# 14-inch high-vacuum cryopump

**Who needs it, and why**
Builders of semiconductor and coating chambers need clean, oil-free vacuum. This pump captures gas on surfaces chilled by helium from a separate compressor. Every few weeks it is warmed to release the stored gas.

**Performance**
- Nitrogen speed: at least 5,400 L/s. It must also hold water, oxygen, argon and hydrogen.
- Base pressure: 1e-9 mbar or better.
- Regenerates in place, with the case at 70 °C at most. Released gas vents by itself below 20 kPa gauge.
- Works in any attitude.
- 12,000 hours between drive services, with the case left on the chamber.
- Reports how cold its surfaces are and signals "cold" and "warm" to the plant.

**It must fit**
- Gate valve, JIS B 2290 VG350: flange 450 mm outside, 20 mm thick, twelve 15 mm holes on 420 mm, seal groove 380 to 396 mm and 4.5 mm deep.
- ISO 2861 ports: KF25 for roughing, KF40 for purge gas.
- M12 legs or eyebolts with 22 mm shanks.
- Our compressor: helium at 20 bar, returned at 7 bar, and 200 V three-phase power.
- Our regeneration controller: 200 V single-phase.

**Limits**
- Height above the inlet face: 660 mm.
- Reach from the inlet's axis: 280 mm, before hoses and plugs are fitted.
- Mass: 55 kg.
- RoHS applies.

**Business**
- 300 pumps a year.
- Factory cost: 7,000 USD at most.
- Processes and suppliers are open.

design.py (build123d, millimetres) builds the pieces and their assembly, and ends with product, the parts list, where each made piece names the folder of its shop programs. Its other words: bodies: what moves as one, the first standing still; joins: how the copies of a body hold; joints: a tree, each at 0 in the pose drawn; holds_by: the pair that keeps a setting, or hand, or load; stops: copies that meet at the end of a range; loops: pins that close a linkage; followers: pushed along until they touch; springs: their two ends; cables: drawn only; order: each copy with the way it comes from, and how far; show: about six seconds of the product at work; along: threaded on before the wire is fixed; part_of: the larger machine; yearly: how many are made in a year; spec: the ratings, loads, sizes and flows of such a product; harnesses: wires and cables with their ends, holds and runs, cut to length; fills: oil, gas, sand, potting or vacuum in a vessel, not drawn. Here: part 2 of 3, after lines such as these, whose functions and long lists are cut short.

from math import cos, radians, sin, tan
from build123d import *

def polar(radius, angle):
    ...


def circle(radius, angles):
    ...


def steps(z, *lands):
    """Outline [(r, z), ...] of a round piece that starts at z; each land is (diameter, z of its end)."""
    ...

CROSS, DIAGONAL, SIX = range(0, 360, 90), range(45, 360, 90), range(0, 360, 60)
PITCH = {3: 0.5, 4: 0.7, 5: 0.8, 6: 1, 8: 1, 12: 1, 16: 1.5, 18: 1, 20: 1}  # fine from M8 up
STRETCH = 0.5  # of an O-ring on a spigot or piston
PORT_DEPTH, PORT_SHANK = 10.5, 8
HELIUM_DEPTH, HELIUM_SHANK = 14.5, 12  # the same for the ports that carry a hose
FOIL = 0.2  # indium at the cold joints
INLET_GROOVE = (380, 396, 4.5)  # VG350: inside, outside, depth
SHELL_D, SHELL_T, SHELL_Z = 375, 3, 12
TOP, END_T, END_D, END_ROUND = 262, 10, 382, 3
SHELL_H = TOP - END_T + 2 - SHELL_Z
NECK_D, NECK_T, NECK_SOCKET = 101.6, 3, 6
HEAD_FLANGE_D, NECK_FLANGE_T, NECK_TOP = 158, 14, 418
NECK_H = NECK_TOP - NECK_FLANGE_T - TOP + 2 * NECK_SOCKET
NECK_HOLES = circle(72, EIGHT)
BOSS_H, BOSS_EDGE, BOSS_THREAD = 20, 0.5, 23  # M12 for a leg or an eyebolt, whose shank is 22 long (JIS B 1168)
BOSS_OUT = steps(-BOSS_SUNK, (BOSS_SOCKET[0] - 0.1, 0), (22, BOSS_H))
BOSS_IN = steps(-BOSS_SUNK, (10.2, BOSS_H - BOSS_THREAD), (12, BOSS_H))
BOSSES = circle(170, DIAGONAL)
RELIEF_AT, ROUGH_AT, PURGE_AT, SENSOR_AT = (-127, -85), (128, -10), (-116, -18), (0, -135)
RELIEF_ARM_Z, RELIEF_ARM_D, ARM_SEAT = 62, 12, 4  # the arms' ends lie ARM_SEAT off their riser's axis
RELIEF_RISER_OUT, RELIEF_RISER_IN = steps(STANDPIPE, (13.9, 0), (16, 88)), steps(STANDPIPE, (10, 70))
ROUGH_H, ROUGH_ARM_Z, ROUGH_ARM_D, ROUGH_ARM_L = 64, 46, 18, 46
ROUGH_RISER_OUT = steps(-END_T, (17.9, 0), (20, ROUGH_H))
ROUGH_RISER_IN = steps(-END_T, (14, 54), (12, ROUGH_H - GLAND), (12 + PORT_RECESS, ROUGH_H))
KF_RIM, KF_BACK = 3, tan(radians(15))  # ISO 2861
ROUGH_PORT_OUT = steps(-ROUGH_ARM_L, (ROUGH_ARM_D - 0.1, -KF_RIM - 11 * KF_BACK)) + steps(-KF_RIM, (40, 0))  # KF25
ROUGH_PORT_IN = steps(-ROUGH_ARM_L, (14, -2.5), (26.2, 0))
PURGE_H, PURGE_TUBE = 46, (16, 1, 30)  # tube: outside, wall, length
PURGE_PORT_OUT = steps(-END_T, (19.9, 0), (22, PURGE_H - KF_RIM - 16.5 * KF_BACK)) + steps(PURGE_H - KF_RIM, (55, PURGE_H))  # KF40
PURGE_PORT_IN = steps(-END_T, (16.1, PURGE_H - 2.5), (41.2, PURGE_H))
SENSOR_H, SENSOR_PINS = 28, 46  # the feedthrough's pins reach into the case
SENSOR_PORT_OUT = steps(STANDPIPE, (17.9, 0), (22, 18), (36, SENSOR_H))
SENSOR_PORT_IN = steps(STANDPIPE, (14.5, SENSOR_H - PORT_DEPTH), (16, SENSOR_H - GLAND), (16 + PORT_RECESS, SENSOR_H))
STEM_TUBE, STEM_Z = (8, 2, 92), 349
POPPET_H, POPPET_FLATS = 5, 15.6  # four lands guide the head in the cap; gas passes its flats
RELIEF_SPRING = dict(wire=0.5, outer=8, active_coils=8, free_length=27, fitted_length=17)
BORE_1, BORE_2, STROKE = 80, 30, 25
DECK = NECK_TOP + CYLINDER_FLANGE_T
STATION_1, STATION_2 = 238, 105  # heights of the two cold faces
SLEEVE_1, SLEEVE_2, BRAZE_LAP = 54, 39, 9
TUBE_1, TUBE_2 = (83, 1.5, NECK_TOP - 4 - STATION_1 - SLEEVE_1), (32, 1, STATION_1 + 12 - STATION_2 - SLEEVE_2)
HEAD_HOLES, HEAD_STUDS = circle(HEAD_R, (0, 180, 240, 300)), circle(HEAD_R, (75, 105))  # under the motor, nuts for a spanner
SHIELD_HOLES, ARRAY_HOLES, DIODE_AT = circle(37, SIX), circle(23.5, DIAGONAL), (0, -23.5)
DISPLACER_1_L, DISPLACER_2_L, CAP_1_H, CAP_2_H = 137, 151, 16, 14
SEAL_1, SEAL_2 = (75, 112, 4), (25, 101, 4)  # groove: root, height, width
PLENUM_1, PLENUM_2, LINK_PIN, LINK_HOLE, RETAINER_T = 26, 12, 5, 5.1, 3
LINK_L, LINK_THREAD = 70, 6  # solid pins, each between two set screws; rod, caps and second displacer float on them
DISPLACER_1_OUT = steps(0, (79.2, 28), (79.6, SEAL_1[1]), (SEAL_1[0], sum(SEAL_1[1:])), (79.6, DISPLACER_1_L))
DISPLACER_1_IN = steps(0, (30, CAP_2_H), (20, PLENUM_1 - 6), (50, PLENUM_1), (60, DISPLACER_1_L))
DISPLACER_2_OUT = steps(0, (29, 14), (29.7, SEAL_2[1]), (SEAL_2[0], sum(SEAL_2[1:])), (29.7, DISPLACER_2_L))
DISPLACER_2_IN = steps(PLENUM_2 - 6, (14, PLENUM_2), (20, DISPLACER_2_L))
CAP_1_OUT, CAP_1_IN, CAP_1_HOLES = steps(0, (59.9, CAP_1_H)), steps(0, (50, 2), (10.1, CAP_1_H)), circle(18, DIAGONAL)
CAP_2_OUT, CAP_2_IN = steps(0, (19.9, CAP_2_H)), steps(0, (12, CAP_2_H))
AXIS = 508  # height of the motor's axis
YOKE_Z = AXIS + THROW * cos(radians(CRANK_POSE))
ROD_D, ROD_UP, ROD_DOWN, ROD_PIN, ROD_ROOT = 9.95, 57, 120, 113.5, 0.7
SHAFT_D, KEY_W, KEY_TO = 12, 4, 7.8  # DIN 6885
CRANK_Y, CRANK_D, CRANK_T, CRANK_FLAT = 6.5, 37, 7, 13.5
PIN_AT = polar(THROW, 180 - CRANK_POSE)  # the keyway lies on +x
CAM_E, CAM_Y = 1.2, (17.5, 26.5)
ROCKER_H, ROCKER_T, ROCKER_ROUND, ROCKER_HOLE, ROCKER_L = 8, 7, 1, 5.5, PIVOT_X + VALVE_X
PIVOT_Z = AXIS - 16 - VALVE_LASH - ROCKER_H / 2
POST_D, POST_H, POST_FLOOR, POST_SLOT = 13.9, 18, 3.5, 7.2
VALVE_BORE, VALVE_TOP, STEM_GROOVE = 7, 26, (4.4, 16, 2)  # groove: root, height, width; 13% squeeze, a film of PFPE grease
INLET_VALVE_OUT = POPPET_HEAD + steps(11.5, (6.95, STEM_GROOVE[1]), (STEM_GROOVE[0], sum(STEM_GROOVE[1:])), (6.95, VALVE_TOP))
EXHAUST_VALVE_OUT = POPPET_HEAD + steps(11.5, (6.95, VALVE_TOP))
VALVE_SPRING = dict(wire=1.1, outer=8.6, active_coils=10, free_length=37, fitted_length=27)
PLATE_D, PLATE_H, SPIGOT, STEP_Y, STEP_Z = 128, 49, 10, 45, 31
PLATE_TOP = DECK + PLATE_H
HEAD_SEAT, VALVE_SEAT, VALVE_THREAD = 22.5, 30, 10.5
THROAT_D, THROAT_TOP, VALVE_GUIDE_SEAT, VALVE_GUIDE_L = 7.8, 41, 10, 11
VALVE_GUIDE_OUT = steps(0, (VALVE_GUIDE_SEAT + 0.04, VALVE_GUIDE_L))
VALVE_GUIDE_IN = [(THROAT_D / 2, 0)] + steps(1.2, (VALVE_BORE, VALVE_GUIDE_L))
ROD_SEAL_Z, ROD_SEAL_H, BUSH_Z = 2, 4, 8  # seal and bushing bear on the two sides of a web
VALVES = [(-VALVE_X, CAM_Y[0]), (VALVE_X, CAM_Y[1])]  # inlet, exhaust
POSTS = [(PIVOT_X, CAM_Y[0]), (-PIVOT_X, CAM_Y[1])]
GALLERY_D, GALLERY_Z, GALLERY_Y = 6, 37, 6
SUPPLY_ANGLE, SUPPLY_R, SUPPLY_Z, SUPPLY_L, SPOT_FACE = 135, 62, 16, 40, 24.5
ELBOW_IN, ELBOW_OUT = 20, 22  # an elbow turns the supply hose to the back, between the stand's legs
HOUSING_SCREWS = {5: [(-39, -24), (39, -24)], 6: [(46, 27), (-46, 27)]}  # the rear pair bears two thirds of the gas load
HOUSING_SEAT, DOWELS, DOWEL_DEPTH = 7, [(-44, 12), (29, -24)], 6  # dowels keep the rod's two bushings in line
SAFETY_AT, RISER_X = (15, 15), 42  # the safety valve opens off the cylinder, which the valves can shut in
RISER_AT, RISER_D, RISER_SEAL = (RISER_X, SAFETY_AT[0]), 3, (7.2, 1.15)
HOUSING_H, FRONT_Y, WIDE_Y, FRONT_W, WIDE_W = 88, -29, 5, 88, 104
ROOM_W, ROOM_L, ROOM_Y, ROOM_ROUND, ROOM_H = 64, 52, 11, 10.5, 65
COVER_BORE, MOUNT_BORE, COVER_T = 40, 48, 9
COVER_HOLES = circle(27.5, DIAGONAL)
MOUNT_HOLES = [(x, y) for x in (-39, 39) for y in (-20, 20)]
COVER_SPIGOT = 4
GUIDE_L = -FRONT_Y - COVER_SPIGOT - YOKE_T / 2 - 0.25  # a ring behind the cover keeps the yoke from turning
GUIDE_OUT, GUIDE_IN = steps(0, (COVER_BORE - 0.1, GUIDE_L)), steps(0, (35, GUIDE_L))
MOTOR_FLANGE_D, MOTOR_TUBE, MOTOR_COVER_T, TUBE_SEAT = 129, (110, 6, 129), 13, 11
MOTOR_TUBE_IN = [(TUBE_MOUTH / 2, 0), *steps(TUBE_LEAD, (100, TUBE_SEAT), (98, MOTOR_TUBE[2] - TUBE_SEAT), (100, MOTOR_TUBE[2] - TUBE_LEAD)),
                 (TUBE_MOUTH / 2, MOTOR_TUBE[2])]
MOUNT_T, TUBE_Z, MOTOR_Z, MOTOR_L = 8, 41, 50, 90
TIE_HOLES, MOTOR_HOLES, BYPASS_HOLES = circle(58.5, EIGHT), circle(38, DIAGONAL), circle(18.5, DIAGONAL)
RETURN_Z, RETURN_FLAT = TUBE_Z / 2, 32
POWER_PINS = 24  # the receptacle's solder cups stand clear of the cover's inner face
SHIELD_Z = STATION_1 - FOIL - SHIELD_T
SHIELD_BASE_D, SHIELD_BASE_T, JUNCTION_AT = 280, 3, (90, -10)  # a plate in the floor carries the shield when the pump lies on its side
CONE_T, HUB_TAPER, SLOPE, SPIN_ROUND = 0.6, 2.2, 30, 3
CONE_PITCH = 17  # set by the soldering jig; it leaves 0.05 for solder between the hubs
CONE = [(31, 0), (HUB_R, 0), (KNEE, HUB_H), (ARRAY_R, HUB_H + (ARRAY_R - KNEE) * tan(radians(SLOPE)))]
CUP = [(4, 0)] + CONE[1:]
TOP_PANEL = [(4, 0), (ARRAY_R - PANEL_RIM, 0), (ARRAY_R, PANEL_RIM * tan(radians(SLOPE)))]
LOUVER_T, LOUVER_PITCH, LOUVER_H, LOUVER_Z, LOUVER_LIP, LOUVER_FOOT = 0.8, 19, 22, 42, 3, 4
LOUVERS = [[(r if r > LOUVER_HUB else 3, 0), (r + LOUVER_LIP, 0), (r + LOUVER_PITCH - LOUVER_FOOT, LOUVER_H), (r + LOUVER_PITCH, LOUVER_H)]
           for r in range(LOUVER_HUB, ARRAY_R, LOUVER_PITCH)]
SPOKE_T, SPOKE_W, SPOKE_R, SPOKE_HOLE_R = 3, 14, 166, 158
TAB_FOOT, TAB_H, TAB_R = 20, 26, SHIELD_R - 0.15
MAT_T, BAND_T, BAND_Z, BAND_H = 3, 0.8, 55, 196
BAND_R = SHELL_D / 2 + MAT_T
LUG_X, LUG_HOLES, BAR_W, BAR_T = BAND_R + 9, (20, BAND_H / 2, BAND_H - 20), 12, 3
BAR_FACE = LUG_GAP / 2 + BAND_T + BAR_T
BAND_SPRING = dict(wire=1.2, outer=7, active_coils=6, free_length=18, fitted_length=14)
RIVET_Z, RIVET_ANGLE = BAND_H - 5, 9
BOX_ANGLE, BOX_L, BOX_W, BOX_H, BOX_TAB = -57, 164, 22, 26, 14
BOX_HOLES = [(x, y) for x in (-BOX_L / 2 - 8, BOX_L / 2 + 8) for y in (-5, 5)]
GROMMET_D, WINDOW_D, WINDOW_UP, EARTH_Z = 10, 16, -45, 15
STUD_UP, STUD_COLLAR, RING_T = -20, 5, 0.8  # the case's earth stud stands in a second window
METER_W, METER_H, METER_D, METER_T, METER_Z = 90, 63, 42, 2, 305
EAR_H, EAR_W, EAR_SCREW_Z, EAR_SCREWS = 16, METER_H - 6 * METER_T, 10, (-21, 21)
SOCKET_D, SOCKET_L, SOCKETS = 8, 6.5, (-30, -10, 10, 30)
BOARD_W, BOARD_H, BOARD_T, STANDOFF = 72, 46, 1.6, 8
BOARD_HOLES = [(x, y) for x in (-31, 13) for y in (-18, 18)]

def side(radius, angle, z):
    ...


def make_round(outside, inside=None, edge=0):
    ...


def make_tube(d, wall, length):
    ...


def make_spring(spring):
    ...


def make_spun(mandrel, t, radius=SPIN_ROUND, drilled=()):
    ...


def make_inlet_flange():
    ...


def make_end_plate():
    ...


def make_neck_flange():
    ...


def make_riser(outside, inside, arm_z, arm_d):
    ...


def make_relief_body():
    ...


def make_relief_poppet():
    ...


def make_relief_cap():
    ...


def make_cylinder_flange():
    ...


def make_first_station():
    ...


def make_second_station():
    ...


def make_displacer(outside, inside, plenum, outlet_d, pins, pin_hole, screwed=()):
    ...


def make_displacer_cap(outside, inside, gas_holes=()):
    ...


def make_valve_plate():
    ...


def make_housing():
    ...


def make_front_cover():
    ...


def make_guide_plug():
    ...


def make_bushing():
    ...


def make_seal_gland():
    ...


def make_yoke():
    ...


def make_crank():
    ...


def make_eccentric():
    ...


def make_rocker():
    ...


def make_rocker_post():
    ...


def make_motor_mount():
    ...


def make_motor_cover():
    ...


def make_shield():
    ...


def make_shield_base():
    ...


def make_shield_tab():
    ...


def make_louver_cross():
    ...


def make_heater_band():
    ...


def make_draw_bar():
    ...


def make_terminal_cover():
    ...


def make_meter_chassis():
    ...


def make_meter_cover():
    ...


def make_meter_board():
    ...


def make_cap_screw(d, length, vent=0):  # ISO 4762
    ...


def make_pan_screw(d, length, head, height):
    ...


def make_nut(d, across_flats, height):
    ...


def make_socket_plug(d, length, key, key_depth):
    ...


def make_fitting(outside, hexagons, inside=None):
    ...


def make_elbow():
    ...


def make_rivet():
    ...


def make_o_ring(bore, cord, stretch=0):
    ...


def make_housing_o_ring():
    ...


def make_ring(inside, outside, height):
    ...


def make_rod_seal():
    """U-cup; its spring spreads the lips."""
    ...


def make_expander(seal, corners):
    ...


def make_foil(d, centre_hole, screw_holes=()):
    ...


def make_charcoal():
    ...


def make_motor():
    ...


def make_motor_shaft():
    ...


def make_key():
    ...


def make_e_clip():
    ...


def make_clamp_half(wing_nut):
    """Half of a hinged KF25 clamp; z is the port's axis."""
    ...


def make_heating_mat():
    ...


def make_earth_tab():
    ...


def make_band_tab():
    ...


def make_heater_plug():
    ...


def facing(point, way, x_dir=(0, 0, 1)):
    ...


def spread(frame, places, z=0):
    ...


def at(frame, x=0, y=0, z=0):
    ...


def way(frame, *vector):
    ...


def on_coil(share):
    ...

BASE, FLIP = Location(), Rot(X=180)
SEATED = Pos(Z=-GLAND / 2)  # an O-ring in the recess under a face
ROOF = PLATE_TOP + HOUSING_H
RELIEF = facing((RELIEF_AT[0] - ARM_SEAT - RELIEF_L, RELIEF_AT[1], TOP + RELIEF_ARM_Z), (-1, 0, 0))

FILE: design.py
ROUGH = facing((ROUGH_AT[0] + ARM_SEAT + ROUGH_ARM_L, ROUGH_AT[1], TOP + ROUGH_ARM_Z), (1, 0, 0), (0, 1, 0))
CLAMP = ROUGH * Pos(Z=1.95) * Rot(Z=25)
STEM, FEEDTHROUGH = Pos(*ROUGH_AT, TOP + ROUGH_H), Pos(*SENSOR_AT, TOP + SENSOR_H)
STEM_HEAD = Pos(*ROUGH_AT, STEM_Z + STEM_TUBE[2])
FRONT = facing((0, FRONT_Y, AXIS), (0, -1, 0))
MOUNT = facing((0, STEP_Y, AXIS), (0, 1, 0), (1, 0, 0))
REAR = MOUNT * Pos(Z=TUBE_Z + MOTOR_TUBE[2])
RECEPTACLE = REAR * Pos(Z=MOTOR_COVER_T)
SHAFT = facing((0, 0, AXIS), (0, 1, 0), (0, 0, -1))
CRANK_PIN = SHAFT * Pos(*PIN_AT)
CAMS = [SHAFT * Pos(0, CAM_E, CAM_Y[0]), SHAFT * Pos(0, -CAM_E, CAM_Y[1])]
SUPPLY = side(SUPPLY_R, SUPPLY_ANGLE, DECK + SUPPLY_Z).location
ELBOW_END = Pos(Z=ELBOW_IN) * Rot(X=90 - SUPPLY_ANGLE) * Pos(Z=ELBOW_OUT)
RETURN = MOUNT * side(RETURN_FLAT, 0, RETURN_Z).location
COUPLINGS = (SUPPLY * ELBOW_END, RETURN)
SAFETY = facing((WIDE_W / 2, SAFETY_AT[0], PLATE_TOP + SAFETY_AT[1]), (1, 0, 0))
DISPLACER_1 = Pos(Z=YOKE_Z - ROD_PIN + CAP_1_H / 2 - DISPLACER_1_L)
DISPLACER_2 = DISPLACER_1 * Pos(Z=CAP_2_H - DISPLACER_2_L)
LINKS = (DISPLACER_1_L - CAP_1_H / 2, CAP_2_H / 2)
CONES = [Pos(Z=STATION_2 - FOIL + k * CONE_PITCH) for k in range(4)]
PANEL_Z = STATION_2 - 2 * FOIL - CONE_T
SHIELD_BASE = Pos(Z=SHIELD_Z - SHIELD_BASE_T)
JUNCTION, DIODE = SHIELD_BASE * Pos(*JUNCTION_AT) * FLIP, Pos(*DIODE_AT, STATION_2 + 8 + FOIL)
PANEL_SCREWS = [*spread(SHIELD_BASE * FLIP, SHIELD_HOLES), *spread(Pos(Z=PANEL_Z - CONE_T) * FLIP, ARRAY_HOLES),
                *spread(Pos(Z=LOUVER_Z) * FLIP, circle(SPOKE_HOLE_R, CROSS))]
BAND = Pos(Z=BAND_Z) * Rot(Z=BOX_ANGLE + 180)
LUGS = [BAND * facing((LUG_X, 0, z), (0, 1, 0)) for z in LUG_HOLES]
BOX = side(BAND_R + BAND_T, BOX_ANGLE, BAND_Z + BAND_H / 2).location
EARTH = BOX * side(BOX_L / 2, 0, EARTH_Z).location
BAND_TAB = BOX * Pos(X=70) * Rot(Z=180)
CASE_STUD = BOX * Pos(STUD_UP, 0, STUD_COLLAR - BAND_T - MAT_T)
HEATER_PLUG = Pos(113, -35, 334)
METER = facing((0, SENSOR_AT[1] + METER_D / 2, METER_Z + METER_H / 2), (0, -1, 0), (1, 0, 0))
MARKER = facing((114, -42, 291), (-0.1, 0.3, 1), None)
CORD = [(116, -49, 279), (126, -76, 271), (146, -116, 268), (156, -149, 245), (150, -174, 205), (140, -192, 170), (129, -195, 155)]
TIES = [on_coil(0), on_coil(1 / 12)]
METER_TOP = Pos(*SENSOR_AT, METER_Z + METER_H)

if __name__ == "__main__":
    boss, bush = make_round(BOSS_OUT, BOSS_IN, BOSS_EDGE), make_bushing()
    rocker, post, tab, cone = make_rocker(), make_rocker_post(), make_shield_tab(), make_spun(CONE, CONE_T)
    m5x25, m5x30, m5x55, m5x100 = (make_cap_screw(5, length) for length in (25, 30, 55, 100))
    m4x16, m4x40, m3x12, vented = make_cap_screw(4, 16), make_cap_screw(4, 40), make_cap_screw(3, 12), make_cap_screw(4, 12, 1)
    coupling = make_fitting(steps(-HELIUM_SHANK, (16, 0), (24, 5), (20, 44)), [(24.5, 21, 7)], steps(-HELIUM_SHANK, (9, 36)))
    lock_nut = make_fitting(steps(0, (6.6, 5)), [(0, 7, 3.5)], steps(0, (4, 5)))
    socket = make_round(steps(-SOCKET_L, (SOCKET_D, 0), (10, 2), (9, 10)), steps(3, (6, 10)))
    assembly = Compound(children=[
        BASE * make_inlet_flange(),  # Inlet flange-1
        Pos(Z=SHELL_Z) * make_tube(SHELL_D, SHELL_T, SHELL_H),  # Shell-1
        Pos(Z=TOP - END_T) * make_end_plate(),  # End plate-1
        Pos(Z=TOP - NECK_SOCKET) * make_tube(NECK_D, NECK_T, NECK_H),  # Neck-1
        Pos(Z=NECK_TOP - NECK_FLANGE_T) * make_neck_flange(),  # Neck flange-1
        *[place * boss for place in spread(BASE, BOSSES, TOP)],  # Boss
        Pos(Z=INLET_GROOVE[2] - 2) * make_o_ring(379, 6),  # Inlet O-ring-1
        # Relief valve
        Pos(*RELIEF_AT, TOP) * Rot(Z=180) * make_riser(RELIEF_RISER_OUT, RELIEF_RISER_IN, RELIEF_ARM_Z, RELIEF_ARM_D),  # Relief riser-1
        RELIEF * make_relief_body(),  # Relief body-1
        RELIEF * SEATED * make_o_ring(10, 2),  # Relief O-ring-1
        RELIEF * make_relief_poppet(),  # Relief poppet-1
        RELIEF * Pos(Z=POPPET_H) * make_spring(RELIEF_SPRING),  # Relief spring-1
        RELIEF * make_relief_cap(),  # Relief cap-1
        # Roughing, purge and sensor ports
        Pos(*ROUGH_AT, TOP) * make_riser(ROUGH_RISER_OUT, ROUGH_RISER_IN, ROUGH_ARM_Z, ROUGH_ARM_D),  # Roughing riser-1
        ROUGH * make_round(ROUGH_PORT_OUT, ROUGH_PORT_IN),  # Roughing port-1
        CLAMP * make_round(steps(-3.95, (26, -1.95), (28, 1.95), (26, 3.95)), steps(-3.95, (24, 3.95))),  # Centring ring-1
        CLAMP * make_o_ring(28, 5),  # Centring O-ring-1
        ROUGH * Pos(Z=3.9) * make_round(steps(0, (40, KF_RIM)) + [(13, KF_RIM + 7 * KF_BACK)], steps(0, (26.2, 2.5))),  # Blank flange-1
        CLAMP * make_clamp_half(True),  # Clamp upper half-1
        CLAMP * FLIP * make_clamp_half(False),  # Clamp lower half-1
        Pos(*PURGE_AT, TOP) * make_round(PURGE_PORT_OUT, PURGE_PORT_IN),  # Purge port-1
        Pos(*PURGE_AT, TOP - PURGE_TUBE[2]) * make_tube(*PURGE_TUBE),  # Purge tube-1
        Pos(*PURGE_AT, TOP + PURGE_H) * make_round(steps(-14, (16.2, 0), (56, 1)), steps(-13, (14.5, 1))),  # Dust cap-1
        Pos(*SENSOR_AT, TOP) * make_round(SENSOR_PORT_OUT, SENSOR_PORT_IN),  # Sensor port-1
        STEM * make_fitting(steps(-PORT_SHANK, (12, 0), (20, 2), (14, 22), (12, 37)), [(4, 19, 14)], steps(-PORT_SHANK, (4.6, 23), (STEM_TUBE[0], 37))),  # Stem fitting-1
        Pos(*ROUGH_AT, STEM_Z) * make_tube(*STEM_TUBE),  # Stem tube-1
        STEM_HEAD * make_fitting(steps(-6, (12, 6), (13, 32)), [(-4, 17, 8)], steps(-6, (STEM_TUBE[0] + 0.1, 0))),  # Thermocouple head-1
        STEM_HEAD * make_round(steps(10, (17, 40)), steps(10, (12.9, 32)), 4),  # Stem cap-1
        # Cylinder
        Pos(Z=NECK_TOP - 1.15) * make_o_ring(96, 3),  # Neck O-ring-1
        Pos(Z=NECK_TOP) * make_cylinder_flange(),  # Cylinder flange-1
        Pos(Z=STATION_1 + SLEEVE_1) * make_tube(*TUBE_1),  # First cylinder-1
        Pos(Z=STATION_1) * make_first_station(),  # First station-1
        Pos(Z=STATION_2 + SLEEVE_2) * make_tube(*TUBE_2),  # Second cylinder-1
        Pos(Z=STATION_2) * make_second_station(),  # Second station-1
        *[place * m5x25 for place in spread(BASE, NECK_HOLES, DECK)],  # Neck screw
        DIODE * Pos(Z=-FOIL) * make_foil(8, 3.2),  # Sensor gasket-1
        DIODE * make_ring(3.2, 8, 4),  # Diode sensor-1
        *[place * make_cap_screw(3, 10, 0.8) for place in (DIODE * Pos(Z=4), JUNCTION * Pos(Z=RING_T))],  # Sensor screw
        # Displacers
        DISPLACER_1 * make_displacer(DISPLACER_1_OUT, DISPLACER_1_IN, PLENUM_1, 4, LINKS, LINK_PIN, (90, 270)),  # First displacer-1
        DISPLACER_1 * Pos(Z=DISPLACER_1_L - CAP_1_H) * make_displacer_cap(CAP_1_OUT, CAP_1_IN, CAP_1_HOLES),  # First displacer cap-1
        *[DISPLACER_1 * Pos(Z=z) * make_round(steps(0, (59.8, RETAINER_T))) for z in (PLENUM_1, DISPLACER_1_L - CAP_1_H - RETAINER_T)],  # First retainer
        DISPLACER_1 * make_round(steps(PLENUM_1 + RETAINER_T, (59.9, DISPLACER_1_L - CAP_1_H - RETAINER_T))),  # Mesh regenerator-1
        DISPLACER_1 * Pos(Z=SEAL_1[1] + 0.05) * make_ring(77, BORE_1, SEAL_1[2] - 0.1),  # First seal-1
        DISPLACER_1 * Pos(Z=SEAL_1[1] + 0.5) * make_expander(SEAL_1, 14),  # Large expander spring-1
        DISPLACER_2 * make_displacer(DISPLACER_2_OUT, DISPLACER_2_IN, PLENUM_2, 3, [DISPLACER_2_L - CAP_2_H / 2], LINK_HOLE),  # Second displacer-1
        DISPLACER_1 * make_displacer_cap(CAP_2_OUT, CAP_2_IN),  # Second displacer cap-1
        *[DISPLACER_2 * Pos(Z=z) * make_round(steps(0, (19.9, RETAINER_T))) for z in (PLENUM_2, DISPLACER_2_L - CAP_2_H - RETAINER_T)],  # Second retainer
        DISPLACER_2 * make_round(steps(PLENUM_2 + RETAINER_T, (19.9, DISPLACER_2_L - CAP_2_H - RETAINER_T))),  # Shot regenerator-1
        DISPLACER_2 * Pos(Z=SEAL_2[1] + 0.05) * make_ring(27, BORE_2, SEAL_2[2] - 0.1),  # Second seal-1
        DISPLACER_2 * Pos(Z=SEAL_2[1] + 0.5) * make_expander(SEAL_2, 8),  # Expander spring-1
        *[DISPLACER_1 * facing((0, -LINK_L / 2, z), (0, 1, 0)) * make_round(steps(0, (LINK_PIN, LINK_L))) for z in LINKS],  # Link pin
        *[DISPLACER_1 * side(LINK_L / 2 + 4.2, a, z).location * make_socket_plug(6, 4, 3, 2) for a in (90, 270) for z in LINKS],  # Link screw
        # Valve plate
        Pos(Z=DECK) * make_valve_plate(),  # Valve plate-1
        Pos(Z=DECK - 5.65) * make_o_ring(75, 2.5, STRETCH),  # Cylinder O-ring-1
        *[place * m5x30 for place in spread(BASE, HEAD_HOLES, DECK + HEAD_SEAT)],  # Head screw
        *[place * make_round(steps(-45, (5, 0))) for place in spread(BASE, HEAD_STUDS, DECK + STEP_Z + 6.5)],  # Head stud
        *[place * make_nut(5, 8, 4.7) for place in spread(BASE, HEAD_STUDS, DECK + STEP_Z)],  # Head nut
        Pos(Z=DECK + ROD_SEAL_Z) * make_rod_seal(),  # Rod seal-1
        Pos(Z=DECK) * make_seal_gland(),  # Seal gland-1
        *[Pos(Z=z) * bush for z in (DECK + BUSH_Z, PLATE_TOP + ROOM_H)],  # Bushing
        *[place * make_round(VALVE_GUIDE_OUT, VALVE_GUIDE_IN) for place in spread(BASE, VALVES, DECK + THROAT_TOP)],  # Valve guide
        Pos(*VALVES[0], DECK + VALVE_SEAT) * make_round(INLET_VALVE_OUT),  # Inlet valve-1
        Pos(*VALVES[0], DECK + VALVE_SEAT + STEM_GROOVE[1] + 1) * make_o_ring(4.2, 1.5, 0.2),  # Stem O-ring-1
        Pos(*VALVES[1], DECK + VALVE_SEAT) * make_round(EXHAUST_VALVE_OUT),  # Exhaust valve-1
        *[place * make_spring(VALVE_SPRING) for place in spread(BASE, VALVES, DECK - 1)],  # Valve spring
        Pos(*VALVES[0], DECK - SPIGOT + 1) * FLIP * make_socket_plug(12, 8, 6, 4),  # Inlet plug-1
        Pos(*VALVES[1], DECK - SPIGOT + 1) * FLIP * make_socket_plug(12, 8, 6, 8),  # Hollow screw-1
        *[facing((x, STEP_Y, DECK + GALLERY_Z), (0, 1, 0)) * make_socket_plug(8, 8, 4, 4) for x, _ in VALVES],  # Gallery plug
        *[place * post for place in spread(BASE, POSTS, PLATE_TOP)],  # Rocker post
        *[place * m3x12 for place in spread(BASE, POSTS, PLATE_TOP + POST_FLOOR)],  # Post screw
        *[Pos(*xy, PIVOT_Z) * Rot(Z=turn) * rocker for xy, turn in zip(POSTS, (0, 180))],  # Rocker
        *[facing((x, y - 3, PIVOT_Z), (0, 1, 0)) * make_ring(4.04, ROCKER_HOLE + 0.03, 6) for x, y in POSTS],  # Rocker bush
        *[facing((x, y - 7, PIVOT_Z), (0, 1, 0)) * make_round(steps(0, (4, 14))) for x, y in POSTS],  # Rocker pin
        *[place * make_socket_plug(4, 12, 2, 2) for place in spread(BASE, VALVES, DECK + VALVE_SEAT + VALVE_TOP + 12)],  # Lash screw
        *[place * make_nut(4, 7, 2) for place in spread(BASE, VALVES, PIVOT_Z + ROCKER_H / 2)],  # Lash nut
        # Crank housing
        Pos(Z=YOKE_Z) * make_yoke(),  # Yoke-1
        Pos(0, ROOM_Y, PLATE_TOP) * SEATED * make_housing_o_ring(),  # Housing O-ring-1
        Pos(Z=PLATE_TOP) * make_housing(),  # Crank housing-1
        Pos(*RISER_AT, PLATE_TOP - RISER_SEAL[1] / 2) * make_o_ring(4.2, 1.5),  # Riser O-ring-1
        *[place * make_round(steps(0, (4, 2 * DOWEL_DEPTH))) for place in spread(BASE, DOWELS, PLATE_TOP - DOWEL_DEPTH)],  # Housing dowel
        *[place * FLIP * m5x55 for place in spread(BASE, HOUSING_SCREWS[5], DECK + HOUSING_SEAT)],  # Housing screw
        *[place * FLIP * make_cap_screw(6, 55) for place in spread(BASE, HOUSING_SCREWS[6], DECK + HOUSING_SEAT)],  # Rear housing screw
        Pos(Z=ROOF) * make_guide_plug(),  # Guide plug-1
        FRONT * Pos(Z=-COVER_SPIGOT - GUIDE_L) * make_round(GUIDE_OUT, GUIDE_IN),  # Guide ring-1
        FRONT * make_front_cover(),  # Front cover-1
        FRONT * SEATED * make_o_ring(COVER_BORE, 2),  # Cover O-ring-1
        *[place * m4x16 for place in spread(FRONT, COVER_HOLES, COVER_T)],  # Cover screw
        *[place * SEATED * make_o_ring(16, 2) for place in (Pos(Z=ROOF), *COUPLINGS, RECEPTACLE, FEEDTHROUGH, SUPPLY)],  # Port O-ring
        *[place * SEATED * make_o_ring(12, 2) for place in (SAFETY, STEM)],  # Small O-ring
        SUPPLY * make_elbow(),  # Supply elbow-1
        *[place * coupling for place in COUPLINGS],  # Helium coupling
        *[place * make_fitting(steps(32, (23, 46)), [(41, 30, 5)], steps(32, (20, 44))) for place in COUPLINGS],  # Coupling cap
        SAFETY * make_fitting(steps(-PORT_SHANK, (12, 0), (20, 3), (18, 26)), [(3, 19, 8)], steps(-PORT_SHANK, (5, 16), (10, 26))),  # Safety adapter-1
        SAFETY * make_round(steps(18, (10, 26), (13, 38)), steps(30, (6, 38)), 1),  # Safety valve-1
        # Motor and crank
        MOUNT * make_motor_mount(),  # Motor mount-1
        MOUNT * SEATED * make_o_ring(MOUNT_BORE, 2),  # Mount O-ring-1
        *[place * make_fitting(steps(-16, (5, 0)), [(0, 8, 3.5)]) for place in spread(MOUNT, MOUNT_HOLES, MOUNT_T)],  # Mount screw
        MOUNT * Pos(Z=MOTOR_Z) * make_motor(),  # Motor-1
        SHAFT * make_motor_shaft(),  # Motor shaft-1
        *[place * m5x100 for place in spread(MOUNT, MOTOR_HOLES, MOTOR_Z + MOTOR_L)],  # Motor screw
        MOUNT * Pos(Z=-6) * make_ring(19.4, 28, 7),  # Shaft bearing outer-1
        MOUNT * Pos(Z=-6) * make_ring(15, 19.2, 7),  # Shaft bearing inner-1
        SHAFT * Pos(KEY_TO - KEY_W - 0.3, 0, CRANK_Y) * make_key(),  # Shaft key-1
        SHAFT * Pos(Z=sum(CAM_Y) / 2) * make_eccentric(),  # Eccentric-1
        *[cam * Pos(Z=-3.5) * make_ring(20, 23.8, 7) for cam in CAMS],  # Valve bearing inner
        *[cam * Pos(Z=-3.5) * make_ring(24, 32, 7) for cam in CAMS],  # Valve bearing outer
        SHAFT * Pos(Z=CRANK_Y) * make_crank(),  # Crank-1
        SHAFT * side(KEY_TO + 5.7, 0, CRANK_Y + CRANK_T / 2).location * make_socket_plug(4, 6, 2, 2),  # Set screw-1
        CRANK_PIN * Pos(Z=-3.5) * make_ring(8, 12.5, 7),  # Drive bearing inner-1
        CRANK_PIN * Pos(Z=-3.5) * make_ring(14.2, 22, 7),  # Drive bearing outer-1
        CRANK_PIN * Pos(Z=-4.42) * make_e_clip(),  # Retaining ring-1
        MOUNT * Pos(Z=TUBE_Z) * make_round(steps(0, MOTOR_TUBE[::2]), MOTOR_TUBE_IN),  # Motor tube-1
        *[place * make_o_ring(95, 2.5, STRETCH) for place in (MOUNT * Pos(Z=TUBE_Z + 4.65), REAR * Pos(Z=-4.65))],  # Motor O-ring
        REAR * make_motor_cover(),  # Motor cover-1
        *[place * make_round(steps(-155, (5, 0))) for place in spread(REAR, TIE_HOLES, MOTOR_COVER_T + 5.5)],  # Tie rod
        *[place * make_nut(5, 8, 4.7) for place in spread(REAR, TIE_HOLES, MOTOR_COVER_T)],  # Tie nut
        RECEPTACLE * make_fitting(steps(-POWER_PINS, (13, -PORT_SHANK), (16, 0), (25, 2), (22, 22)), [(2, 24, 5)], steps(10, (18, 22))),  # Power receptacle-1
        # Cold panels
        Pos(Z=STATION_1 - FOIL) * make_foil(88, 60, SHIELD_HOLES),  # Shield gasket-1
        Pos(Z=SHIELD_Z) * FLIP * make_shield(),  # Shield-1
        SHIELD_BASE * make_shield_base(),  # Shield base-1
        *[Rot(Z=a) * Pos(TAB_R, 0, LOUVER_Z + SPOKE_T + FOIL) * tab for a in CROSS],  # Shield tab
        *[place * make_nut(4, 7, 3.2) for place in spread(BASE, circle(SPOKE_HOLE_R, CROSS), LOUVER_Z + 2 * SPOKE_T + FOIL)],  # Tab nut
        *[Pos(Z=z) * make_foil(56, 8, ARRAY_HOLES) for z in (STATION_2 - FOIL, PANEL_Z)],  # Array gasket
        CONES[0] * make_spun(CUP, CONE_T, drilled=[(ARRAY_HOLES, 4.5)]),  # Array cup-1
        *[place * cone for place in CONES[1:]],  # Array cone
        *[place * make_charcoal() for place in CONES],  # Charcoal
        Pos(Z=PANEL_Z) * make_spun(TOP_PANEL, CONE_T, drilled=[(ARRAY_HOLES, 4.5)]),  # Top panel-1
        *[place * make_foil(12, 4.5) for place in spread(BASE, circle(SPOKE_HOLE_R, CROSS), LOUVER_Z + SPOKE_T)],  # Louver gasket
        Pos(Z=LOUVER_Z) * make_louver_cross(),  # Louver cross-1
        Pos(Z=LOUVER_Z - LOUVER_H) * make_spun(LOUVERS[0], LOUVER_T),  # Louver ring A-1
        Pos(Z=LOUVER_Z - LOUVER_H) * make_spun(LOUVERS[1], LOUVER_T),  # Louver ring B-1
        Pos(Z=LOUVER_Z - LOUVER_H) * make_spun(LOUVERS[2], LOUVER_T),  # Louver ring C-1
        Pos(Z=LOUVER_Z - LOUVER_H) * make_spun(LOUVERS[3], LOUVER_T),  # Louver ring D-1
        Pos(Z=LOUVER_Z - LOUVER_H) * make_spun(LOUVERS[4], LOUVER_T),  # Louver ring E-1
        *[place * make_ring(4.3, 9, 0.5) for place in PANEL_SCREWS],  # Spring washer
        *[place * Pos(Z=0.5) * vented for place in PANEL_SCREWS],  # Panel screw
        # Heater
        BAND * make_heating_mat(),  # Heating mat-1
        BAND * make_heater_band(),  # Heater band-1
        *[side(BAND_R + BAND_T, BOX_ANGLE + a, BAND_Z + RIVET_Z).location * make_rivet() for a in (-RIVET_ANGLE, RIVET_ANGLE)],  # Band rivet
        *[BAND * facing((LUG_X, s * (BAR_FACE - BAR_T / 2), 0), (0, 1, 0)) * make_draw_bar() for s in (1, -1)],  # Draw bar
        *[lug * Pos(Z=BAR_FACE) * make_spring(BAND_SPRING) for lug in LUGS],  # Band spring
        *[lug * Pos(Z=BAR_FACE + BAND_SPRING["fitted_length"]) * m4x40 for lug in LUGS],  # Band screw
        *[lug * FLIP * Pos(Z=BAR_FACE) * lock_nut for lug in LUGS],  # Band nut
        BOX * make_terminal_cover(),  # Terminal cover-1
        *[place * FLIP * make_round(steps(-0.8, (4.2, 0), (6.3, 1.5)), steps(-0.8, (3, 1.5))) for place in spread(BOX, BOX_HOLES, -BAND_T - 0.15)],  # Clinch nut
        *[place * make_pan_screw(3, 4, 5.6, 2.4) for place in spread(BOX, BOX_HOLES, BAND_T)],  # Terminal screw
        BOX * Pos(Z=BOX_H) * make_round([(4.7, -6), (5.5, -BAND_T)] + steps(-BAND_T, (GROMMET_D, 0), (13, 4)), steps(-6, (3.2, 4)), 1),  # Cord grip-1
        EARTH * make_pan_screw(4, 8, 8, 3.1),  # Earth screw-1
        EARTH * FLIP * Pos(Z=BAND_T) * make_earth_tab(),  # Earth tab-1
        EARTH * FLIP * Pos(Z=BAND_T + 0.8) * lock_nut,  # Earth nut-1
        BAND_TAB * make_band_tab(),  # Band earth tab-1
        CASE_STUD * make_round(steps(-STUD_COLLAR, (10, 0), (4, 8))),  # Case earth stud-1
        CASE_STUD * Pos(Z=RING_T) * lock_nut,  # Earth nut-2
        MARKER * Pos(Z=-3) * make_ring(4, 7, 6),  # Cord marker-1
        HEATER_PLUG * make_heater_plug(),  # Heater plug-1
        # Temperature meter
        FEEDTHROUGH * make_fitting(steps(-SENSOR_PINS, (8, -PORT_SHANK), (16, 0), (25, 3), (18, 15), (12, 23)), [(9, 19, 6)]),  # Sensor feedthrough-1
        METER * make_meter_chassis(),  # Meter chassis-1
        Pos(*SENSOR_AT, METER_Z + METER_T) * make_nut(12, 18, 6),  # Meter nut-1
        *[place * make_ring(3, 4.2, STANDOFF) for place in spread(METER, BOARD_HOLES)],  # Standoff

        METER * Pos(Z=STANDOFF) * make_meter_board(),  # Meter board-1
        *[place * make_pan_screw(3, 6, 5.6, 2.4) for place in spread(METER, BOARD_HOLES, STANDOFF + BOARD_T)],  # Board screw
        *[METER_TOP * Pos(X=x) * socket for x in SOCKETS],  # Meter socket
        *[METER_TOP * Pos(x, 0, -METER_T) * FLIP * make_nut(SOCKET_D, 13, 4) for x in SOCKETS],  # Socket nut
        METER * make_meter_cover(),  # Meter cover-1
        *[METER * side(METER_W / 2, a, EAR_SCREW_Z).location * Pos(Y=y) * make_pan_screw(2.9, 6.5, 5.5, 2.4) for a in (0, 180) for y in EAR_SCREWS],  # Meter screw
    ])


# ======== The product
def made(material, finish, *names):
    return {name: {"folder": name.lower().replace(" ", "_"), "material": material, "finish": finish} for name in names}


def bought(what, finish, material, **more):
    return {"bought": what, "finish": finish, "material": material, **more}


def thread(d, start, end, male=True, pitch=None):
    return {"male": male, "d": d, "pitch": pitch or PITCH[d], "from": [0, 0, start], "to": [0, 0, end]}


def copies(name, last, first=1):
    return [f"{name}-{k}" for k in range(first, last + 1)]


def put(names, direction=None, travel=0, **more):
    step = {"put": [names] if isinstance(names, str) else names, **more}
    return {**step, "from": list(direction), "travel": travel} if direction else step


def group(name, *group_steps):
    return {"group": name, "steps": list(group_steps)}


def rings(name, k=1):
    return [f"{name} inner-{k}", f"{name} outer-{k}"]


STEEL, ALLOY, COPPER, BRIGHT, GREY = "stainless steel 304L", "aluminium 6061-T6", "copper OFHC", "polished stainless steel", "#b0b1a9 paint"
UP, DOWN, LEFT, RIGHT, FORE, AFT = (0, 0, 1), (0, 0, -1), (-1, 0, 0), (1, 0, 0), (0, -1, 0), (0, 1, 0)
M16, M12 = [thread(16, 0, -PORT_SHANK)], [thread(12, 0, -PORT_SHANK)]
LOUVER_RINGS = [f"Louver ring {letter}" for letter in "ABCDE"]
ARRAY = ["Array cup-1", *copies("Array cone", 3)]
SIDES, METER_NETS = ("inlet", "exhaust"), ("VIN", "RECORDER", "COLD", "WARM")

pieces = {
    **made(STEEL, BRIGHT, "Inlet flange", "Shell", "End plate", "Neck", "Neck flange", "Boss", "Relief riser", "Relief body", "Relief poppet",
           "Relief cap", "Roughing riser", "Roughing port", "Purge port", "Purge tube", "Sensor port", "Stem tube", "Cylinder flange",
           "First cylinder", "Second cylinder"),
    **made("stainless steel 304", BRIGHT, "Heater band", "Draw bar", "Terminal cover"),
    **made("stainless spring steel 301", "stainless steel", "Relief spring", "Valve spring", "Band spring"),
    **made("stainless steel 303", "stainless steel", "Crank", "Eccentric", "Rocker post", "Valve guide", "Seal gland"),
    **made("stainless steel 420", "stainless steel", "Yoke", "Rocker"),
    **made(COPPER, "copper", "First station", "Second station"),
    **made(COPPER, "nickel", "Shield", "Shield base", "Shield tab", "Array cup", "Array cone", "Top panel", "Louver cross", *LOUVER_RINGS),
    **made("phenolic laminate", "#8a5a2b plastic", "First displacer", "Second displacer"),
    **made(ALLOY, "aluminium", "First displacer cap", "Second displacer cap"),
    **made("PEEK", "#2b2b2b plastic", "Bushing", "Guide ring", "Inlet valve", "Exhaust valve"),
    **made(ALLOY, GREY, "Valve plate", "Crank housing", "Guide plug", "Front cover", "Motor mount", "Motor tube", "Motor cover"),
    **made("aluminium 5052-H32", "#c4c7c2 paint", "Meter chassis", "Meter cover"),
    **made("FR4", "black plastic", "Meter board"),
    **{name: {"bought": size, "finish": "stainless steel"} for name, size in {
        "Neck screw": "ISO4762 M5x25", "Mount screw": "ISO4017 M5x16", "Motor screw": "ISO4762 M5x100", "Head stud": "ROD M5x45",
        "Head nut": "ISO4032 M5", "Housing dowel": "ISO2338 4x12", "Link pin": "ISO2338 5x70", "Link screw": "ISO4026 M6x4",
        "Post screw": "ISO4762 M3x12", "Lash screw": "ISO4026 M4x12", "Lash nut": "ISO4035 M4",
        "Band screw": "ISO4762 M4x40", "Band nut": "ISO10511 M4",
        "Earth screw": "ISO7045 M4x8", "Earth nut": "ISO10511 M4", "Board screw": "ISO7045 M3x6", "Meter screw": "TAPPING 2.9x6.5",
        "Meter nut": "ISO4035 M12x1", "Socket nut": "ISO4035 M8x0.5", "Standoff": "STANDOFF M3x8", "Set screw": "ISO4026 M4x6",
        "Tab nut": "ISO4032 M4", "Rocker pin": "ISO2338 4x14", "Retaining ring": "DIN6799 7", "Spring washer": "DIN137 M4",
        "Shaft bearing inner": "BEARING 6902", "Shaft bearing outer": "BEARING 6902", "Valve bearing inner": "BEARING 6804",
        "Valve bearing outer": "BEARING 6804", "Drive bearing inner": "BEARING 608", "Drive bearing outer": "BEARING 608"}.items()},
    **{f"{name} O-ring": bought(f"ORING {size}", "black rubber", "rubber FKM") for name, size in {
        "Relief": "10x2", "Centring": "28x5", "Neck": "96x3", "Cylinder": "75x2.5", "Stem": "4.2x1.5", "Cover": "40x2",
        "Riser": "4.2x1.5", "Port": "16x2", "Small": "12x2", "Mount": "48x2", "Motor": "95x2.5"}.items()},
    "Inlet O-ring": bought("O-ring JIS B 2401 V380, cord 6, FKM, stretched into its groove", "black rubber", "rubber FKM"),
    "Housing O-ring": bought("O-ring 73 x 2 FKM, laid in its groove", "black rubber", "rubber FKM"),
    "Head screw": {"bought": "ISO4762 M5x30", "finish": "blackened steel"},
    "Housing screw": {"bought": "ISO4762 M5x55 class 12.9", "finish": "blackened steel"},
    "Rear housing screw": {"bought": "ISO4762 M6x55 class 12.9", "finish": "blackened steel"},
    "Cover screw": {"bought": "ISO4762 M4x16", "finish": GREY},
    "Tie rod": {"bought": "ROD M5x155", "finish": GREY},
    "Tie nut": {"bought": "ISO4032 M5", "finish": GREY},
    "Terminal screw": {"bought": "ISO7045 M3x4", "finish": "bronze"},
    "Panel screw": bought("vented socket cap screw M4 x 12, A2", "stainless steel", "stainless steel 304", threads=[thread(4, 0, -12)]),
    "Sensor screw": bought("vented socket cap screw M3 x 10, A2", "stainless steel", "stainless steel 304", threads=[thread(3, 0, -10)]),
    "Clinch nut": bought("self-clinching nut M3 for 0.8 sheet", "stainless steel", "stainless steel 420", threads=[thread(3, 1.5, -0.8, False)]),
    "Band rivet": bought("tubular rivet DIN 7340 B 3 x 0.5 x 3", "stainless steel", "stainless steel 304"),
    "Rocker bush": bought("PTFE-lined wrapped bush 4 x 5.5 x 6, runs dry", "bronze", "phosphor bronze"),
    "Shaft key": bought("parallel key DIN 6885 B 4 x 4 x 22", "steel", "steel C45"),
    "Inlet plug": bought("parallel socket plug M12 x 1 x 8", "stainless steel", STEEL, threads=[thread(12, 0, -8)]),
    "Gallery plug": bought("taper plug DIN 906 M8 x 1", "stainless steel", STEEL, threads=[thread(8, 0, -8)]),
    "Hollow screw": bought("hollow lock screw M12 x 1", "stainless steel", STEEL, threads=[thread(12, 0, -8)]),
    "Centring ring": bought("KF25 centring ring", "stainless steel", STEEL),
    "Blank flange": bought("KF25 blank flange", BRIGHT, STEEL),
    **{f"Clamp {half} half": bought("KF25 hinged clamp with wing nut", "polished aluminium", ALLOY) for half in ("upper", "lower")},
    "Dust cap": bought("flanged dust plug 16 x 56", "#1558d6 plastic", "LDPE"),  # in use the purge valve takes its place
    "Stem cap": bought("vinyl cap 13 x 22", "#1272c8 plastic", "PVC"),
    "Coupling cap": bought("threaded dust cap for the helium coupling", "#e0cc3a plastic", "HDPE", threads=[thread(20, 32, 44, False, 1.5)]),
    "Stem fitting": bought("compression fitting, 8 tube to M12 x 1", "stainless steel", "stainless steel 316", threads=M12),
    "Thermocouple head": bought("hermetic type K thermocouple feedthrough for 8 tube", "stainless steel", STEEL, grams=25),
    "Sensor feedthrough": bought("hermetic 2-pin feedthrough M16 x 1.5, long sleeved pins", "stainless steel", STEEL, threads=M16 + [thread(12, 15, 23)]),
    "Diode sensor": bought("silicon diode temperature sensor in a copper bobbin, 10 uA", "gold", "copper", grams=1),
    "Meter socket": bought("panel socket M8, 3 pins, solder cups", "nickel", "brass C360", threads=[thread(SOCKET_D, 0, -SOCKET_L, pitch=0.5)]),
    "Helium coupling": bought("self-sealing helium coupling, male, long body, M16 x 1.5, 35 bar", "stainless steel", STEEL,
                              threads=[thread(16, 0, -HELIUM_SHANK), thread(20, 32, 44, pitch=1.5)]),
    "Supply elbow": bought("adjustable 45 degree elbow M16 x 1.5 with lock nut, 35 bar", "stainless steel", STEEL,
                           threads=[thread(16, 0, -HELIUM_SHANK), {**thread(16, 0, 0, False), "from": at(ELBOW_END), "to": at(ELBOW_END, z=-HELIUM_SHANK - 1)}]),
    "Safety adapter": bought("extension adapter M12 x 1 to M10 x 1", GREY, "brass C360", threads=M12 + [thread(10, 26, 16, False, 1)]),
    "Safety valve": bought("helium safety valve 25 bar, M10 x 1 taper", "brass", "brass C360", threads=[thread(10, 26, 18, pitch=1)]),
    "Power receptacle": bought("hermetic 4-pin receptacle 250 V 5 A, M16 x 1.5, long sleeved pins", "nickel", STEEL, threads=M16),
    "Motor": bought("synchronous motor 200 V three-phase 100 W, 72 rpm, 5 N m", "black paint", "mild steel S235", grams=3000),
    "Motor shaft": bought("synchronous motor 200 V three-phase 100 W, 72 rpm, 5 N m", "steel", "steel C45"),
    "First retainer": bought("porous sintered bronze disc 60 x 3", "bronze", "sintered bronze"),
    "Second retainer": bought("porous sintered bronze disc 20 x 3", "bronze", "sintered bronze"),
    "Mesh regenerator": bought("stack of 200-mesh phosphor bronze screen discs, 60 across", "bronze", "phosphor bronze", grams=750),
    "Shot regenerator": bought("charge of 0.25 bismuth shot, 99.99%", "dark grey", "bismuth", grams=225),  # 37 cm3, packed to 62%
    "First seal": bought("step-cut PTFE piston ring 80 x 4 x 1.5", "#3a3a3a plastic", "PTFE", flexible=True),
    "Second seal": bought("step-cut PTFE piston ring 30 x 4 x 1.5", "#3a3a3a plastic", "PTFE", flexible=True),
    "Expander spring": bought("piston ring expander 25 x 3 x 0.3", "stainless steel", "stainless spring steel 301", flexible=True),
    "Large expander spring": bought("piston ring expander 75 x 3 x 0.3", "stainless steel", "stainless spring steel 301", flexible=True),
    "Rod seal": bought("spring-energised PTFE rod seal 10 x 14 x 4", "#3a3a3a plastic", "PTFE", flexible=True),
    "Charcoal": bought("activated charcoal granules, one layer on epoxy", "black", "graphite", grams=35),
    **{f"{name} gasket": bought(f"indium foil preform {d} x 0.2", "tin", "indium") for name, d in (("Shield", 88), ("Array", 56), ("Louver", 12), ("Sensor", 8))},
    "Heating mat": bought("silicone heating mat 200 V 500 W with 55 C thermostat and thermal fuse", "#b5553c rubber", "silicone", grams=550),
    "Earth tab": bought("angled 4.8 tab for an M4 stud", "tin", "brass C260"),
    "Band earth tab": bought("weld-on 4.8 earthing tab", "stainless steel", "stainless steel 304"),
    "Case earth stud": bought("weld-on earthing stud M4 with a 10 collar", "stainless steel", STEEL, threads=[thread(4, 0, 8)]),
    "Cord marker": bought("marker sleeve 4 x 6", "#e0cc3a rubber", "silicone"),
    "Cord grip": bought("snap-in nylon strain relief bushing for a 3.5 cord, UL 635, holds 156 N", "black plastic", "PA6 V0"),
    "Heater plug": bought("3-pole nylon plug housing 250 V 10 A", "white plastic", "PA6 V0", grams=6),
}
pieces["Heater band"]["flexible"] = True
pieces["Motor mount"]["threads"] = [{**thread(5, 0, 0, False), "from": [x, y, TUBE_Z], "to": [x, y, TUBE_Z - MOUNT_T]} for x, y in TIE_HOLES]
pieces["Shield"]["inside"] = "black"
pieces["Guide plug"]["threads"] = [thread(16, -2.5, -9)]
pieces["Seal gland"]["threads"] = [thread(18, -3, -9)]
pieces["Crank housing"]["threads"] = [thread(16, HOUSING_H, HOUSING_H - PORT_DEPTH, False)]
pieces["Relief body"]["threads"] = [thread(20, -7, 0)]
pieces["Relief cap"]["threads"] = [thread(20, -9, 2, False)]

order = [
    group("cylinder", put("Second station-1"), *[put(f"{name}-1", UP, 20) for name in ("Second cylinder", "First station", "First cylinder", "Cylinder flange")]),
    group("relief", put("Relief riser-1"), put("Relief body-1", LEFT, 10)),
    group("roughing", put("Roughing riser-1"), put("Roughing port-1", RIGHT, 10)),
    group("purge", put("Purge port-1"), put("Purge tube-1", DOWN, 15)),
    *[group(f"tab {k}", put(f"Shield tab-{k}"), put(f"Tab nut-{k}", UP, 30)) for k in (1, 2, 3, 4)],
    group("shield", put("Shield-1"), put("Shield base-1", DOWN, 235),
          *[put(f"@tab {k}", path=[[*polar(-10, a), 0], [0, 0, -80]]) for k, a in enumerate(CROSS, 1)]),
    group("louver", put("Louver cross-1"), *[put(f"{name}-1", DOWN, 35) for name in LOUVER_RINGS]),
    # The array is soldered, washed and plated; then epoxy is brushed on and the charcoal strewn over it
    group("array", put(ARRAY[0]), *[put(name, UP, 70) for name in ARRAY[1:]], put(copies("Charcoal", 4), in_place="poured")),
    group("case", put("End plate-1"), put("Neck-1", UP, 10), put("Neck flange-1", UP, 10), put(copies("Boss", 4), UP, 10),
          put("@relief", UP, 15), put("@roughing", UP, 15), put("@purge", UP, 75), put("Sensor port-1", UP, 15),
          put("Shell-1", DOWN, 70), put("Inlet flange-1", DOWN, 15), put("Case earth stud-1", way(BOX, *UP), 10)),
    # The shot is poured and the screens go in one by one
    group("second displacer", put("Second displacer-1"), put("Expander spring-1", in_place="opened"), put("Second seal-1", in_place="opened"),
          put("Second retainer-1", UP, 145), put("Shot regenerator-1", UP, 145), put("Second retainer-2", UP, 25), put("Second displacer cap-1", UP, 20)),
    group("displacers", put("First displacer-1"), put("Large expander spring-1", in_place="opened"), put("First seal-1", in_place="opened"), put("First retainer-1", UP, 120),
          put("Mesh regenerator-1", UP, 120), put("First retainer-2", UP, 25), put("First displacer cap-1", UP, 20),
          put("@second displacer", DOWN, 20), put("Link pin-2", FORE, 80)),
    group("cams", put("Eccentric-1"), put(rings("Valve bearing"), FORE, 10), put(rings("Valve bearing", 2), AFT, 10)),
    group("crank", put("Crank-1"), put(rings("Drive bearing"), FORE, 12), put("Retaining ring-1", UP, 12)),
    group("rear", put("Motor cover-1"), put("Motor O-ring-2", FORE, 10), put("Port O-ring-4", AFT, 5), put("Power receptacle-1", AFT, 12)),
    group("motor", put("Motor mount-1"), put(rings("Shaft bearing"), FORE, 10), put("Motor O-ring-1", AFT, 10),
          put(["Motor-1", "Motor shaft-1"], AFT, 100), put(copies("Motor screw", 4), AFT, 105), put("Shaft key-1", DOWN, 8),
          put("@cams", FORE, 30), put("@crank", FORE, 12), put("Set screw-1", DOWN, 15), put("Motor tube-1", AFT, 110),
          put("@rear", AFT, 15), put(copies("Tie rod", 8), AFT, 155), put(copies("Tie nut", 8), AFT, 10)),
    group("housing", put("Crank housing-1"), put("Bushing-2", DOWN, 80), put("Small O-ring-1", RIGHT, 5),
          put("Safety adapter-1", RIGHT, 12), put("Safety valve-1", RIGHT, 12)),
    group("inlet valve", put("Inlet valve-1"), put("Stem O-ring-1", UP, 15)),
    *[group(f"rocker {k}", put(f"Rocker-{k}"), put(f"Rocker bush-{k}", AFT, 10), put(f"Lash screw-{k}", UP, 15), put(f"Lash nut-{k}", UP, 5)) for k in (1, 2)],
    group("drive", put("Valve plate-1"), put("Bushing-1", UP, 50), put(copies("Valve guide", 2) + copies("Housing dowel", 2), UP, 12),
          put(copies("Gallery plug", 2), AFT, 25), put("@inlet valve", DOWN, 75), put("Exhaust valve-1", DOWN, 75), put(copies("Valve spring", 2), DOWN, 40),
          put(["Inlet plug-1", "Hollow screw-1"], DOWN, 12), put(copies("Rocker post", 2), UP, 10), put(copies("Post screw", 2), UP, 30),
          put("@rocker 1", UP, 15), put("Rocker pin-1", FORE, 50), put("@rocker 2", UP, 15), put("Rocker pin-2", AFT, 30),
          put("Yoke-1", UP, 100), put(["Housing O-ring-1", "Riser O-ring-1"], UP, 110), put("@housing", UP, 110),
          put(copies("Housing screw", 2) + copies("Rear housing screw", 2), DOWN, 70),
          put("Rod seal-1", DOWN, 40), put("Seal gland-1", DOWN, 35),  # a fitting sleeve covers the rod's cross hole
          put("Port O-ring-6", way(SUPPLY, *UP), 10), put("Supply elbow-1", way(SUPPLY, *UP), 20),
          put("Mount O-ring-1", AFT, 25), put("@motor", AFT, 75),  # with the crank's flat down, both cams pass over the rockers, which lie on their valves
          *[put(name, path=[[0, 17, 0], [x, 0, 0]]) for name, (x, y) in zip(copies("Mount screw", 4), MOUNT_HOLES)],
          put("Cylinder O-ring-1", DOWN, 30), put("@displacers", DOWN, 20), put("Link pin-1", FORE, 80),
          put(copies("Link screw", 2), AFT, 10), put(copies("Link screw", 4, 3), FORE, 10)),
    group("stem", put("Stem tube-1"), put("Thermocouple head-1", UP, 10), put("Stem fitting-1", DOWN, 20), put("Stem cap-1", UP, 25)),
    group("terminals", put("Terminal cover-1"), put("Earth screw-1", UP, 12),
          *[put(name, path=[[0, 0, -14], way(BOX, 0, 0, -30)]) for name in ("Earth tab-1", "Earth nut-1")],
          put("Cord grip-1", way(BOX, *UP), 10)),
    group("band", put("Heater band-1"), put(copies("Clinch nut", 4), way(BOX, *DOWN), 5), put(["Band earth tab-1", *copies("Band rivet", 2)], way(BOX, *UP), 10)),
    group("meter", put("Meter chassis-1"), put(copies("Standoff", 4), AFT, 12), put("Meter board-1", FORE, 45), put(copies("Board screw", 4), FORE, 45),
          put(copies("Meter socket", 4), UP, 12), put(copies("Socket nut", 4), path=[[0, 0, -4.8], [0, -35, 0]])),
    put("@case"), put("Neck O-ring-1", UP, 10),
    group("cold finger", put("@cylinder"), put(copies("Head stud", 2), UP, 12), put("Sensor gasket-1", FORE, 20), put("Diode sensor-1", FORE, 20),
          put("Sensor screw-1", path=[[0, 0, 14], [0, -60, 0]])),
    put("@cold finger", UP, 320), put(copies("Neck screw", 8), UP, 30), put("@drive", UP, 300), put(copies("Head screw", 4), UP, 60),
    *[put(name, path=[[0, 0, 7.5], [5 * x, 0, 0]]) for name, (x, y) in zip(copies("Head nut", 2), HEAD_STUDS)],
    put("Guide ring-1", FORE, 60), put("Cover O-ring-1", FORE, 40), put("Front cover-1", FORE, 45), put(copies("Cover screw", 4), FORE, 20),
    put("Port O-ring-1", UP, 20), put("Guide plug-1", UP, 25),
    *[put(name, way(frame, *UP), 45) for k, frame in enumerate(COUPLINGS, 1) for name in (f"Port O-ring-{k + 1}", f"Helium coupling-{k}", f"Coupling cap-{k}")],
    put(["Port O-ring-5", "Small O-ring-2"], UP, 5), put("Sensor feedthrough-1", UP, 12), put("@stem", UP, 12),
    put("Shield gasket-1", DOWN, 245), put("@shield", DOWN, 245), put(copies("Spring washer", 6), DOWN, 245), put(copies("Panel screw", 6), DOWN, 255),
    put("Sensor screw-2", DOWN, 250),
    put("Array gasket-1", DOWN, 110), put("@array", DOWN, 230), put("Array gasket-2", DOWN, 110), put("Top panel-1", DOWN, 145),
    put(copies("Spring washer", 10, 7), DOWN, 110), put(copies("Panel screw", 10, 7), DOWN, 120),
    put(copies("Louver gasket", 4), DOWN, 50), put("@louver", DOWN, 50), put(copies("Spring washer", 14, 11), DOWN, 50), put(copies("Panel screw", 14, 11), DOWN, 55),
    *[put(f"Relief {name}-1", LEFT, 40) for name in ("O-ring", "poppet", "spring", "cap")],
    put("Centring ring-1", RIGHT, 8), put("Centring O-ring-1", RIGHT, 10), put("Blank flange-1", RIGHT, 8),
    put("Clamp upper half-1", way(CLAMP, *AFT), 35), put("Clamp lower half-1", path=[way(CLAMP, 0, -18, 0), [40, 0, 0]]), put("Dust cap-1", UP, 18),
    put("@meter", UP, 12), put("Meter nut-1", path=[[0, 0, 9], [0, -40, 0]]), put("Meter cover-1", FORE, 45),
